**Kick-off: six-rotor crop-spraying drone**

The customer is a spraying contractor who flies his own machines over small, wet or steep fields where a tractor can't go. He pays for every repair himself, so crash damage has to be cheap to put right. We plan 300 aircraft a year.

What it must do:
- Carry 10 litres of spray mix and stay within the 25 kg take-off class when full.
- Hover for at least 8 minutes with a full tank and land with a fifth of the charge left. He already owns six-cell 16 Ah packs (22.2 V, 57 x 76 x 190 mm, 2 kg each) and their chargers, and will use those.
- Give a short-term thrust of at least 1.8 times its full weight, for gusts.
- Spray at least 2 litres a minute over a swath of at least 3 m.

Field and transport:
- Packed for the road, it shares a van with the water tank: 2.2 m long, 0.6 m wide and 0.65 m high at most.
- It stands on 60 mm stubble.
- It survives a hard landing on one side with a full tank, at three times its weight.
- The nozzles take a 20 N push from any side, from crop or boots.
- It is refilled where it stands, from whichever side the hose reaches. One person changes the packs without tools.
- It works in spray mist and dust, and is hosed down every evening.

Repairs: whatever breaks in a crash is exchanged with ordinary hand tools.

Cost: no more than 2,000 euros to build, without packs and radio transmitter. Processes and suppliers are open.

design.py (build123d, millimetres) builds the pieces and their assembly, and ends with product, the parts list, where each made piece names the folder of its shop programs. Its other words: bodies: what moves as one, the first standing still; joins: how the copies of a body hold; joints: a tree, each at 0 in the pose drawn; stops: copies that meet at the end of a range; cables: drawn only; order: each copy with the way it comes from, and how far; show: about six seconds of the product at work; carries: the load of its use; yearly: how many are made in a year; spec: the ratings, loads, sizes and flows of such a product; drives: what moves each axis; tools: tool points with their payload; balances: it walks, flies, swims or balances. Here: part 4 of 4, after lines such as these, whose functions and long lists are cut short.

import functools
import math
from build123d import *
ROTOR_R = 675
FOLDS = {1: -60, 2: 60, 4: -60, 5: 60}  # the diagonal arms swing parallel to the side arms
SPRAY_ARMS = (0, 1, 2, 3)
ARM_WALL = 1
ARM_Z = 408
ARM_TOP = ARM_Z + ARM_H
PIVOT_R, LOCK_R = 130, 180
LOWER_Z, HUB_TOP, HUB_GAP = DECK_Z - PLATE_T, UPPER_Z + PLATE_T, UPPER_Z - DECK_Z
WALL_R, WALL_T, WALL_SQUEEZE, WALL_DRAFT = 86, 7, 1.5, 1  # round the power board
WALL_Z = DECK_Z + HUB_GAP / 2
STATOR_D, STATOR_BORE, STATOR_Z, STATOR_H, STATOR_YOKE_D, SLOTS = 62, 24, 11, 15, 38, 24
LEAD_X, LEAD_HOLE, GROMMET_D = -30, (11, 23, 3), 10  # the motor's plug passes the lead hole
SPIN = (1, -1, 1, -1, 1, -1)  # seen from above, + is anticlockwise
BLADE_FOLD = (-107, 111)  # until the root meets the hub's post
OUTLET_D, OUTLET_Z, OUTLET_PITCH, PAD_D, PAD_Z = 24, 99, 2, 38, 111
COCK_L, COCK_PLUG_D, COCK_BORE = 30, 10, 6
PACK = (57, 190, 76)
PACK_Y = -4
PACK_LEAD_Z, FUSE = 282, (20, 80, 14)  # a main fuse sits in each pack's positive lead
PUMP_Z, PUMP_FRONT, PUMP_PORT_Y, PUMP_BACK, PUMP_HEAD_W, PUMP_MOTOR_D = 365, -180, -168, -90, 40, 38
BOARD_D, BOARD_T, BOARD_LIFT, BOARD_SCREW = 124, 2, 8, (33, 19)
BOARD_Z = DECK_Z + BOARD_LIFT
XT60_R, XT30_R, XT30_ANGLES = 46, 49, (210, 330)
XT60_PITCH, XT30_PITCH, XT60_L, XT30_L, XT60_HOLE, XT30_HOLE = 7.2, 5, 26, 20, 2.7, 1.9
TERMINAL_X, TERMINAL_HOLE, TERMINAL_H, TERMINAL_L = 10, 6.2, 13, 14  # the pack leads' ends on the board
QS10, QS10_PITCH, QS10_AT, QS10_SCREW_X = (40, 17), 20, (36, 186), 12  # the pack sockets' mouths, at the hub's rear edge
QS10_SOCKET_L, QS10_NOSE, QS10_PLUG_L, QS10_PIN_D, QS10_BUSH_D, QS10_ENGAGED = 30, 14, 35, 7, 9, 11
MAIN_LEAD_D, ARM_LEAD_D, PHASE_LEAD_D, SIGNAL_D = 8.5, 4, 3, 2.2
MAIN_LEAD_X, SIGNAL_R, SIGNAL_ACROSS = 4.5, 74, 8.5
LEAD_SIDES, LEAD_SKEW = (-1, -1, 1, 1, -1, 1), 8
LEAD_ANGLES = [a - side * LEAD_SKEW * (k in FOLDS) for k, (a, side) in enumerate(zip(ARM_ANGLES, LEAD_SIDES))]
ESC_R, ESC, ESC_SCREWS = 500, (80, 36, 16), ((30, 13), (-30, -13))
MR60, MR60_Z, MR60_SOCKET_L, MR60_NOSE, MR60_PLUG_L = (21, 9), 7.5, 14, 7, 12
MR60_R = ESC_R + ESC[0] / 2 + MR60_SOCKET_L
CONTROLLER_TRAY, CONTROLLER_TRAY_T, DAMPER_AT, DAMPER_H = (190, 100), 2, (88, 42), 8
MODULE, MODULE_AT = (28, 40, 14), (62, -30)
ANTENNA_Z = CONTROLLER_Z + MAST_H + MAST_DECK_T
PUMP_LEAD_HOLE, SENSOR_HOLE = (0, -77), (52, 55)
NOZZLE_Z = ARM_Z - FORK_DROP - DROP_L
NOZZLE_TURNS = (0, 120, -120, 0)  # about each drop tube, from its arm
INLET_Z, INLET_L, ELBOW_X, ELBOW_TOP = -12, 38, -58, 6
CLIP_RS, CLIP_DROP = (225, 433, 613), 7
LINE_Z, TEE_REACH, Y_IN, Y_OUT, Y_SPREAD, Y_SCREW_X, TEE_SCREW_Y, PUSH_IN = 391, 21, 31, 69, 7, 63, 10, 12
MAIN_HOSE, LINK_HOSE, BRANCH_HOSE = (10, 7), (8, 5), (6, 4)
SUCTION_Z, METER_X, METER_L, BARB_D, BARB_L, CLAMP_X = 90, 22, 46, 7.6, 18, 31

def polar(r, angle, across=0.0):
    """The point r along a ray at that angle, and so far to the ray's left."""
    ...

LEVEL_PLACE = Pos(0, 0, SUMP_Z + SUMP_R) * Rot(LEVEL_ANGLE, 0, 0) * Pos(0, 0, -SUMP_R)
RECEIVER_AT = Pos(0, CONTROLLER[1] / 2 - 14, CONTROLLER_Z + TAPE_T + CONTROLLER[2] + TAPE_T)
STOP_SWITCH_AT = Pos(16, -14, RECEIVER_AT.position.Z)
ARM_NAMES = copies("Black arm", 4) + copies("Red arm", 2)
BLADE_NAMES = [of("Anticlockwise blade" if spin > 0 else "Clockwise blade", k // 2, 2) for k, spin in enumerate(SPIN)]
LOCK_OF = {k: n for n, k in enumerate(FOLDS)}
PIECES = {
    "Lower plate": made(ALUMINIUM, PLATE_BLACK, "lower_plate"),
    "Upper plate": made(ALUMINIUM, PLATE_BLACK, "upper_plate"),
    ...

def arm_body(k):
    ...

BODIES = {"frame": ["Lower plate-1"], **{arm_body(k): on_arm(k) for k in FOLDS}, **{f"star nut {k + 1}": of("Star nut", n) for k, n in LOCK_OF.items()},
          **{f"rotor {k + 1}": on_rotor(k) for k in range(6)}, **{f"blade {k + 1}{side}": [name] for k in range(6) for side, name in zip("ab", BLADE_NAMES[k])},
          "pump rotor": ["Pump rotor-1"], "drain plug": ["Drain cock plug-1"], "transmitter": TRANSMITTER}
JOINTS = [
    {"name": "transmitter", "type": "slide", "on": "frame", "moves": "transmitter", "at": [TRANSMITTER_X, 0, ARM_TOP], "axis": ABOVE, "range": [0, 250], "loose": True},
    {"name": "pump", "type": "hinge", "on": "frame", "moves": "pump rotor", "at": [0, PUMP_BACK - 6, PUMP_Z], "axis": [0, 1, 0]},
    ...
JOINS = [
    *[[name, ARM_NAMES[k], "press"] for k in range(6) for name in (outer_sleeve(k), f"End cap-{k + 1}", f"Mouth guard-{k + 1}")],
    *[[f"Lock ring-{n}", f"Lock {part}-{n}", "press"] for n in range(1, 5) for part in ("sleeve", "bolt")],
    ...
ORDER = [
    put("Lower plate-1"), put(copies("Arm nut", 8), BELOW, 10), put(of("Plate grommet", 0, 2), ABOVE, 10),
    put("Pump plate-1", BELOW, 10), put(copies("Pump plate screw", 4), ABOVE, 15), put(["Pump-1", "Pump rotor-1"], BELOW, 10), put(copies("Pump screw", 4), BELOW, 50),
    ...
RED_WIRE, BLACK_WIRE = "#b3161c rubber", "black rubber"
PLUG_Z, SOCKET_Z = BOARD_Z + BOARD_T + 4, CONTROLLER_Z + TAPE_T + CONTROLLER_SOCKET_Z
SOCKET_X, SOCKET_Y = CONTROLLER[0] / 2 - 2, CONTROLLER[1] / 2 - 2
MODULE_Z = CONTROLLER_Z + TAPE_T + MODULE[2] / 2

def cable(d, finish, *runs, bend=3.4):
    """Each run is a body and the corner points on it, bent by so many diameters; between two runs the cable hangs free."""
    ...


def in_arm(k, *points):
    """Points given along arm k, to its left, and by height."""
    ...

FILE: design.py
def at_wall(k, *points):
    """The same along the line on which arm k's leads leave the hub."""
    return [(*polar(r, LEAD_ANGLES[k], t), z) for r, t, z in points]


def arm_cables(k):
    """Supply and signal pass the hub wall, the mouth guard and the sleeves; three phase leads, with slack for their plug, rise through the grommet."""
    body, side, near, plug, outside = arm_body(k), LEAD_SIDES[k], ESC_R - ESC[0] / 2, XT60_R + XT60_L, WALL_R + WALL_T + 1
    wires = []
    for pole, colour in ((1, RED_WIRE), (-1, BLACK_WIRE)):
        across, t = pole * XT60_PITCH / 2, side * 11 + pole * 2.3
        wires += [cable(ARM_LEAD_D, colour, ("frame", at_wall(k, (plug, across, PLUG_Z), (plug + 3, across, PLUG_Z), (WALL_R - 3, across, WALL_Z), (outside, across, WALL_Z))),
                        (body, in_arm(k, (PIVOT_R, t, WALL_Z), (near - 60, t, WALL_Z), (near - 20, t, ARM_Z + 7), (near, t, ARM_Z + 7))))]
    across = -side * SIGNAL_ACROSS
    x, y = polar(SIGNAL_R, LEAD_ANGLES[k], across)
    socket = (x, math.copysign(SOCKET_Y, y)) if k in FOLDS else (math.copysign(SOCKET_X, x), y)
    wires += [cable(SIGNAL_D, "white rubber", ("frame", [(*socket, SOCKET_Z), *at_wall(k, (SIGNAL_R, across, SOCKET_Z), (SIGNAL_R, across, WALL_Z), (outside, across, WALL_Z))]),
                    (body, in_arm(k, (PIVOT_R, side * 9, ARM_TOP - 7), (near - 60, side * 9, ARM_TOP - 7), (near - 20, 0, PLUG_Z), (near, 0, PLUG_Z))))]
    back, low, r = MR60_R + MR60_PLUG_L, ARM_Z + ARM_WALL + MR60_Z, ROTOR_R + LEAD_X
    for t in (-PHASE_LEAD_D - 0.1, 0, PHASE_LEAD_D + 0.1):
        wires += [cable(PHASE_LEAD_D, BLACK_WIRE, (body, in_arm(k, (back, 1.6 * t, low), (back + 10, 1.6 * t, low), (back + 28, t, ARM_TOP - 4), (r - 28, t, ARM_Z + 4), (r, t, ARM_Z + 4),
                                                                (r, t, ARM_TOP + STATOR_Z - 3))))]
    return wires


def branch_hose(k):
    """The 6 mm hose from a Y-piece along arm k, round the drop tube and down into the elbow. The rear ones flex with the fold."""
    hand, clip_z, tip = (1 if k < 2 else -1), ARM_Z - CLIP_DROP, NOZZLE_Z + ELBOW_TOP
    r, t = polar(ELBOW_X, NOZZLE_TURNS[k])
    bow = [(ROTOR_R + 26, hand * 34, 325), (ROTOR_R + 8, hand * 22, 272)] if k not in FOLDS else [(ROTOR_R + 28, hand * 38, 345), (ROTOR_R + 46, -hand * 18, 292)]
    along = in_arm(k, (PIVOT_R + 25, 0, LINE_Z), (LOCK_R + 12, 0, LINE_Z), (CLIP_RS[0] - 16, 0, clip_z), (CLIP_RS[-1] + 20, 0, clip_z), (ROTOR_R - 24, hand * 30, 384), *bow,
                   (ROTOR_R + r, t, tip + 32), (ROTOR_R + r, t, tip - PUSH_IN))
    under_brace = [(Y_OUT + 32, Y_SPREAD, LINE_Z), (Y_OUT + 32, 48, LINE_Z - 17), (60, 74, LINE_Z - 18), (58, 88, LINE_Z - 15)]
    start = [(Y_OUT - PUSH_IN, Y_SPREAD, LINE_Z), *under_brace] if k in FOLDS else [(Y_OUT - PUSH_IN, -Y_SPREAD, LINE_Z), (Y_OUT + 25, -Y_SPREAD, LINE_Z)]
    return cable(BRANCH_HOSE[0], "clear", ("frame", [(hand * x, y, z) for x, y, z in start]), (arm_body(k), along), bend=5)


def main_leads():
    """From each pack to its plug; from the sockets' outer poles to the board; and the link between the inner poles, which puts the packs in series."""
    rear, mouth, back, high = PACK_Y + PACK[1] / 2, QS10_AT[1] + QS10_PLUG_L, QS10_AT[1] - QS10_SOCKET_L, BOARD_Z + BOARD_T + TERMINAL_H
    inner, outer = QS10_AT[0] - QS10_PITCH / 2, QS10_AT[0] + QS10_PITCH / 2
    runs = [(RED_WIRE, [(inner, back, WALL_Z), (inner, back - inner - 1, WALL_Z), (-inner, back - inner - 1, WALL_Z), (-inner, back, WALL_Z)])]
    for s, colour in ((1, RED_WIRE), (-1, BLACK_WIRE)):
        way_out = [(TERMINAL_X, TERMINAL_L, high), (TERMINAL_X, 22, high), (MAIN_LEAD_X, 54, high), (MAIN_LEAD_X, WALL_R - 6, WALL_Z), (MAIN_LEAD_X, 108, WALL_Z), (outer, 143, WALL_Z), (outer, back, WALL_Z)]
        runs += [(colour, [(s * x, y, z) for x, y, z in way_out])]
        for pack in (1, -1):
            x, pin = pack * PACK[0] / 2 + s * QS10_PITCH / 2, pack * QS10_AT[0] + s * QS10_PITCH / 2
            start = rear + FUSE[1] if s > 0 else rear  # the positive lead goes on behind its fuse
            runs += [(colour, [(x, start, PACK_LEAD_Z), (x, rear + FUSE[1] + 12, PACK_LEAD_Z), (pin, mouth + 35, 350), (pin, mouth + 35, WALL_Z), (pin, mouth, WALL_Z)])]
    return [cable(MAIN_LEAD_D, colour, ("frame", points), bend=3) for colour, points in runs]


def frame_cables():
    wires, (module_x, module_y), under_tray = [], MODULE_AT, HUB_TOP + DAMPER_H / 2
    for s in (1, -1):
        for pole, colour in ((1, RED_WIRE), (-1, BLACK_WIRE)):
            across, z, beside = -s * pole * 1.4, PLUG_Z - 1.5, CONTROLLER_TRAY[0] / 2 + 9
            plug, rise = (polar(XT30_R + XT30_L + r, XT30_ANGLES[1], across) for r in (0, 9))
            points = [(*plug, z), (*rise, z), (*rise, under_tray), *[(beside, module_y + across, v) for v in (under_tray, MODULE_Z + 2)], (module_x + MODULE[0] / 2, module_y + across, MODULE_Z + 2)]
            wires += [cable(SIGNAL_D, colour, ("frame", [(s * x, y, z) for x, y, z in points]))]
        wires += [cable(SIGNAL_D, "white rubber", ("frame", [(s * x, module_y, z) for x, z in ((module_x, MODULE_Z + MODULE[2] / 2), (module_x, SOCKET_Z), (SOCKET_X, SOCKET_Z))]))]
    for pole, colour in ((1, RED_WIRE), (-1, BLACK_WIRE)):
        x, y, z = PUMP_LEAD_HOLE[0] + pole * 1.4, PUMP_LEAD_HOLE[1], MODULE_Z - pole * 1.4
        wires += [cable(SIGNAL_D, colour, ("frame", [(x, PUMP_BACK, PUMP_Z), (x, y, PUMP_Z), (x, y, z), (module_x, y, z), (module_x, module_y - MODULE[1] / 2, z)]))]
    level = [tuple((LEVEL_PLACE * Pos(0, 0, z)).position) for z in (-12, -26)]
    for s, start in ((1, [(METER_X + METER_L / 2, 16, SUCTION_Z + 5), (METER_X + METER_L / 2, 40, SUCTION_Z + 5)]), (-1, level)):
        x, y, socket = SENSOR_HOLE[0] + s * 2, SENSOR_HOLE[1], 30 - s * 2
        wires += [cable(2.5, BLACK_WIRE, ("frame", [*start, (s * 50, 168, 128), (s * 108, 176, 215), (s * 112, 178, 325), (x + s * 30, 120, 364), (x, y, 364), (x, y, SOCKET_Z), (x, socket, SOCKET_Z),
                                                    (SOCKET_X, socket, SOCKET_Z)]))]
    top, front, rear = RECEIVER_AT.position, -SOCKET_Y - 14, SOCKET_Y + 16
    wires += [cable(SIGNAL_D, BLACK_WIRE, ("frame", [(-8, top.Y - 12, top.Z + 7), (-8, front, top.Z + 7), (-8, front, SOCKET_Z), (-8, -SOCKET_Y, SOCKET_Z)]))]
    stop_y, half = STOP_SWITCH_AT.position.Y, MODULE[1] / 2  # from the receiver to the stop switch, and on to the motor sockets' rail
    wires += [cable(SIGNAL_D, BLACK_WIRE, ("frame", [(10, top.Y - 12, top.Z + 7), (10, stop_y + half, top.Z + 7)]))]
    wires += [cable(SIGNAL_D, BLACK_WIRE, ("frame", [(10, stop_y - half, top.Z + 7), (10, front, top.Z + 7), (10, front, SOCKET_Z), (10, -SOCKET_Y, SOCKET_Z)]))]
    wires += [cable(3, BLACK_WIRE, ("frame", [(0, 25, ANTENNA_Z + 4), (0, rear, ANTENNA_Z + 4), (0, rear, SOCKET_Z), (0, SOCKET_Y, SOCKET_Z)]))]
    return wires


# Rails:
#   44.4 V: two 6S packs in series, good for 400 A. Loaded hover takes 71 A, rated torque 138 A, full throttle 212 A, and all six at peak torque 260 A for a moment.
#     6 AWG leads; QS10-S plugs, 180 A and 400 A for 10 s, at the hub's rear edge (the hard stop: pulling either cuts all drives).
#     Each pack has a slow 200 A fuse in its positive lead, against a short before the board.
#     Each branch has its own fuse on the power board, so that one fault doesn't stop the other rotors or the flight controller.
#   12 V, 5 A: pump regulator, from the board's right XT30 and its fuse.    5 V, 3 A: power module, from the left XT30 and its fuse, to the flight controller.
# Loads and inputs:
#   rotors 1 to 6: an 80 A controller in each arm, by a 60 A fuse, an XT60 and two 12 AWG wires; an MR60 and three 16 AWG phase leads to the stator; a three-core signal lead from the flight controller.
#     Each is screwed to the tube's floor, which cools it. They have no brake and no encoder: the controller reads the winding voltage.
#   pump: two wires from its regulator, which takes a signal lead from the flight controller.
#   flow meter, level switch, receiver, satellite antenna with compass: one sheathed lead each to the flight controller, 5 V and signal.
#   stop: a transmitter toggle, by the receiver and the stop switch, which cuts the 5 V of the speed controllers' signal inputs; on loss of signal the switch stays closed, and the flight controller stops the pump and lands.
CABLES = [*[wire for k in range(6) for wire in arm_cables(k)], *main_leads(), *frame_cables(), *[branch_hose(k) for k in SPRAY_ARMS]]

product = {
    "name": "Six-rotor crop sprayer, 10 litres",
    "yearly": 300,
    "pieces": PIECES,
    "bodies": BODIES,
    "joints": JOINTS,
    "joins": JOINS,
    "stops": [{"joint": f"fold {k + 1}", "at": at, "between": [ARM_NAMES[k], f"Post-{n + first}"]} for k, n in LOCK_OF.items() for at, first in ((FOLDS[k], 1), (0, 5))]
    + [{"joint": f"blade {k + 1}{side}", "at": SPIN[k] * at, "between": [name, f"Propeller hub-{k + 1}"]} for k in range(6) for side, name in zip("ab", BLADE_NAMES[k]) for at in BLADE_FOLD],
    # 0.053 N m an ampere: 1.6 N m at 30 A, 2.6 N m at 50 A. Hover at 25 kg takes 41 N a rotor: 1.03 N m at 4,170 rpm. The top 6,000 rpm give 85 N at 2.1 N m, twice the weight
    "drives": [*[{"joint": f"rotor {k + 1}", "by": [f"Stator-{k + 1}", f"Magnet ring-{k + 1}"], "rated": 1.6, "peak": 2.6, "speed": 36000, "brake": False} for k in range(6)],
               {"joint": "pump", "by": ["Pump-1", "Pump rotor-1"], "rated": 0.1, "peak": 0.2, "speed": 18000, "brake": False}],
    "tools": [{"on": "Tank-1", "at": [0, 0, 200], "payload_kg": 10}],
    "carries": [{"on": ["Tank-1"], "newtons": 100}],
    "balances": True,
    "cables": CABLES,
    "order": ORDER,
    "show": [{"move": {"transmitter": 250}, "seconds": 0.8},
             {"move": {f"rotor {k + 1}": 360 * spin for k, spin in enumerate(SPIN)}, "seconds": 1.5},
             {"move": {**{f"rotor {k + 1}": 2520 * spin for k, spin in enumerate(SPIN)}, "pump": 2160}, "seconds": 4, "steady": True}],
    "spec": {"grams": 13800,  # estimated: 13 kg with packs and an empty tank, and the transmitter. As drawn it is 15.4 kg, and takes off full at 25.0
             "volts": 44.4, "watts": 3200,
             # a water mix; from the Y-pieces on it runs in the four 6 mm hoses to the nozzles, 2.5 L/min in all
             "flows": [{"of": "water", "bar": 0.03, "in": [0, 0, OUTLET_Z + 5], "out": [PUMP_HEAD_W / 2 + 8, PUMP_PORT_Y, PUMP_Z], "bore": 4},
                       {"of": "water", "bar": 0.03, "in": [0, 0, OUTLET_Z + 5], "out": [2 - METER_X - COCK_L, 0, SUCTION_Z], "open": {"drain": 90}, "shut": {"drain": 0}, "bore": 4},
                       {"of": "water", "bar": 3.3, "in": [-PUMP_HEAD_W / 2 - 8, PUMP_PORT_Y, PUMP_Z], "out": [Y_OUT - 4, Y_SPREAD, LINE_Z], "bore": 3}],
             "loads": [{"in": "Tank-1", "bar": 0.03}]},
}
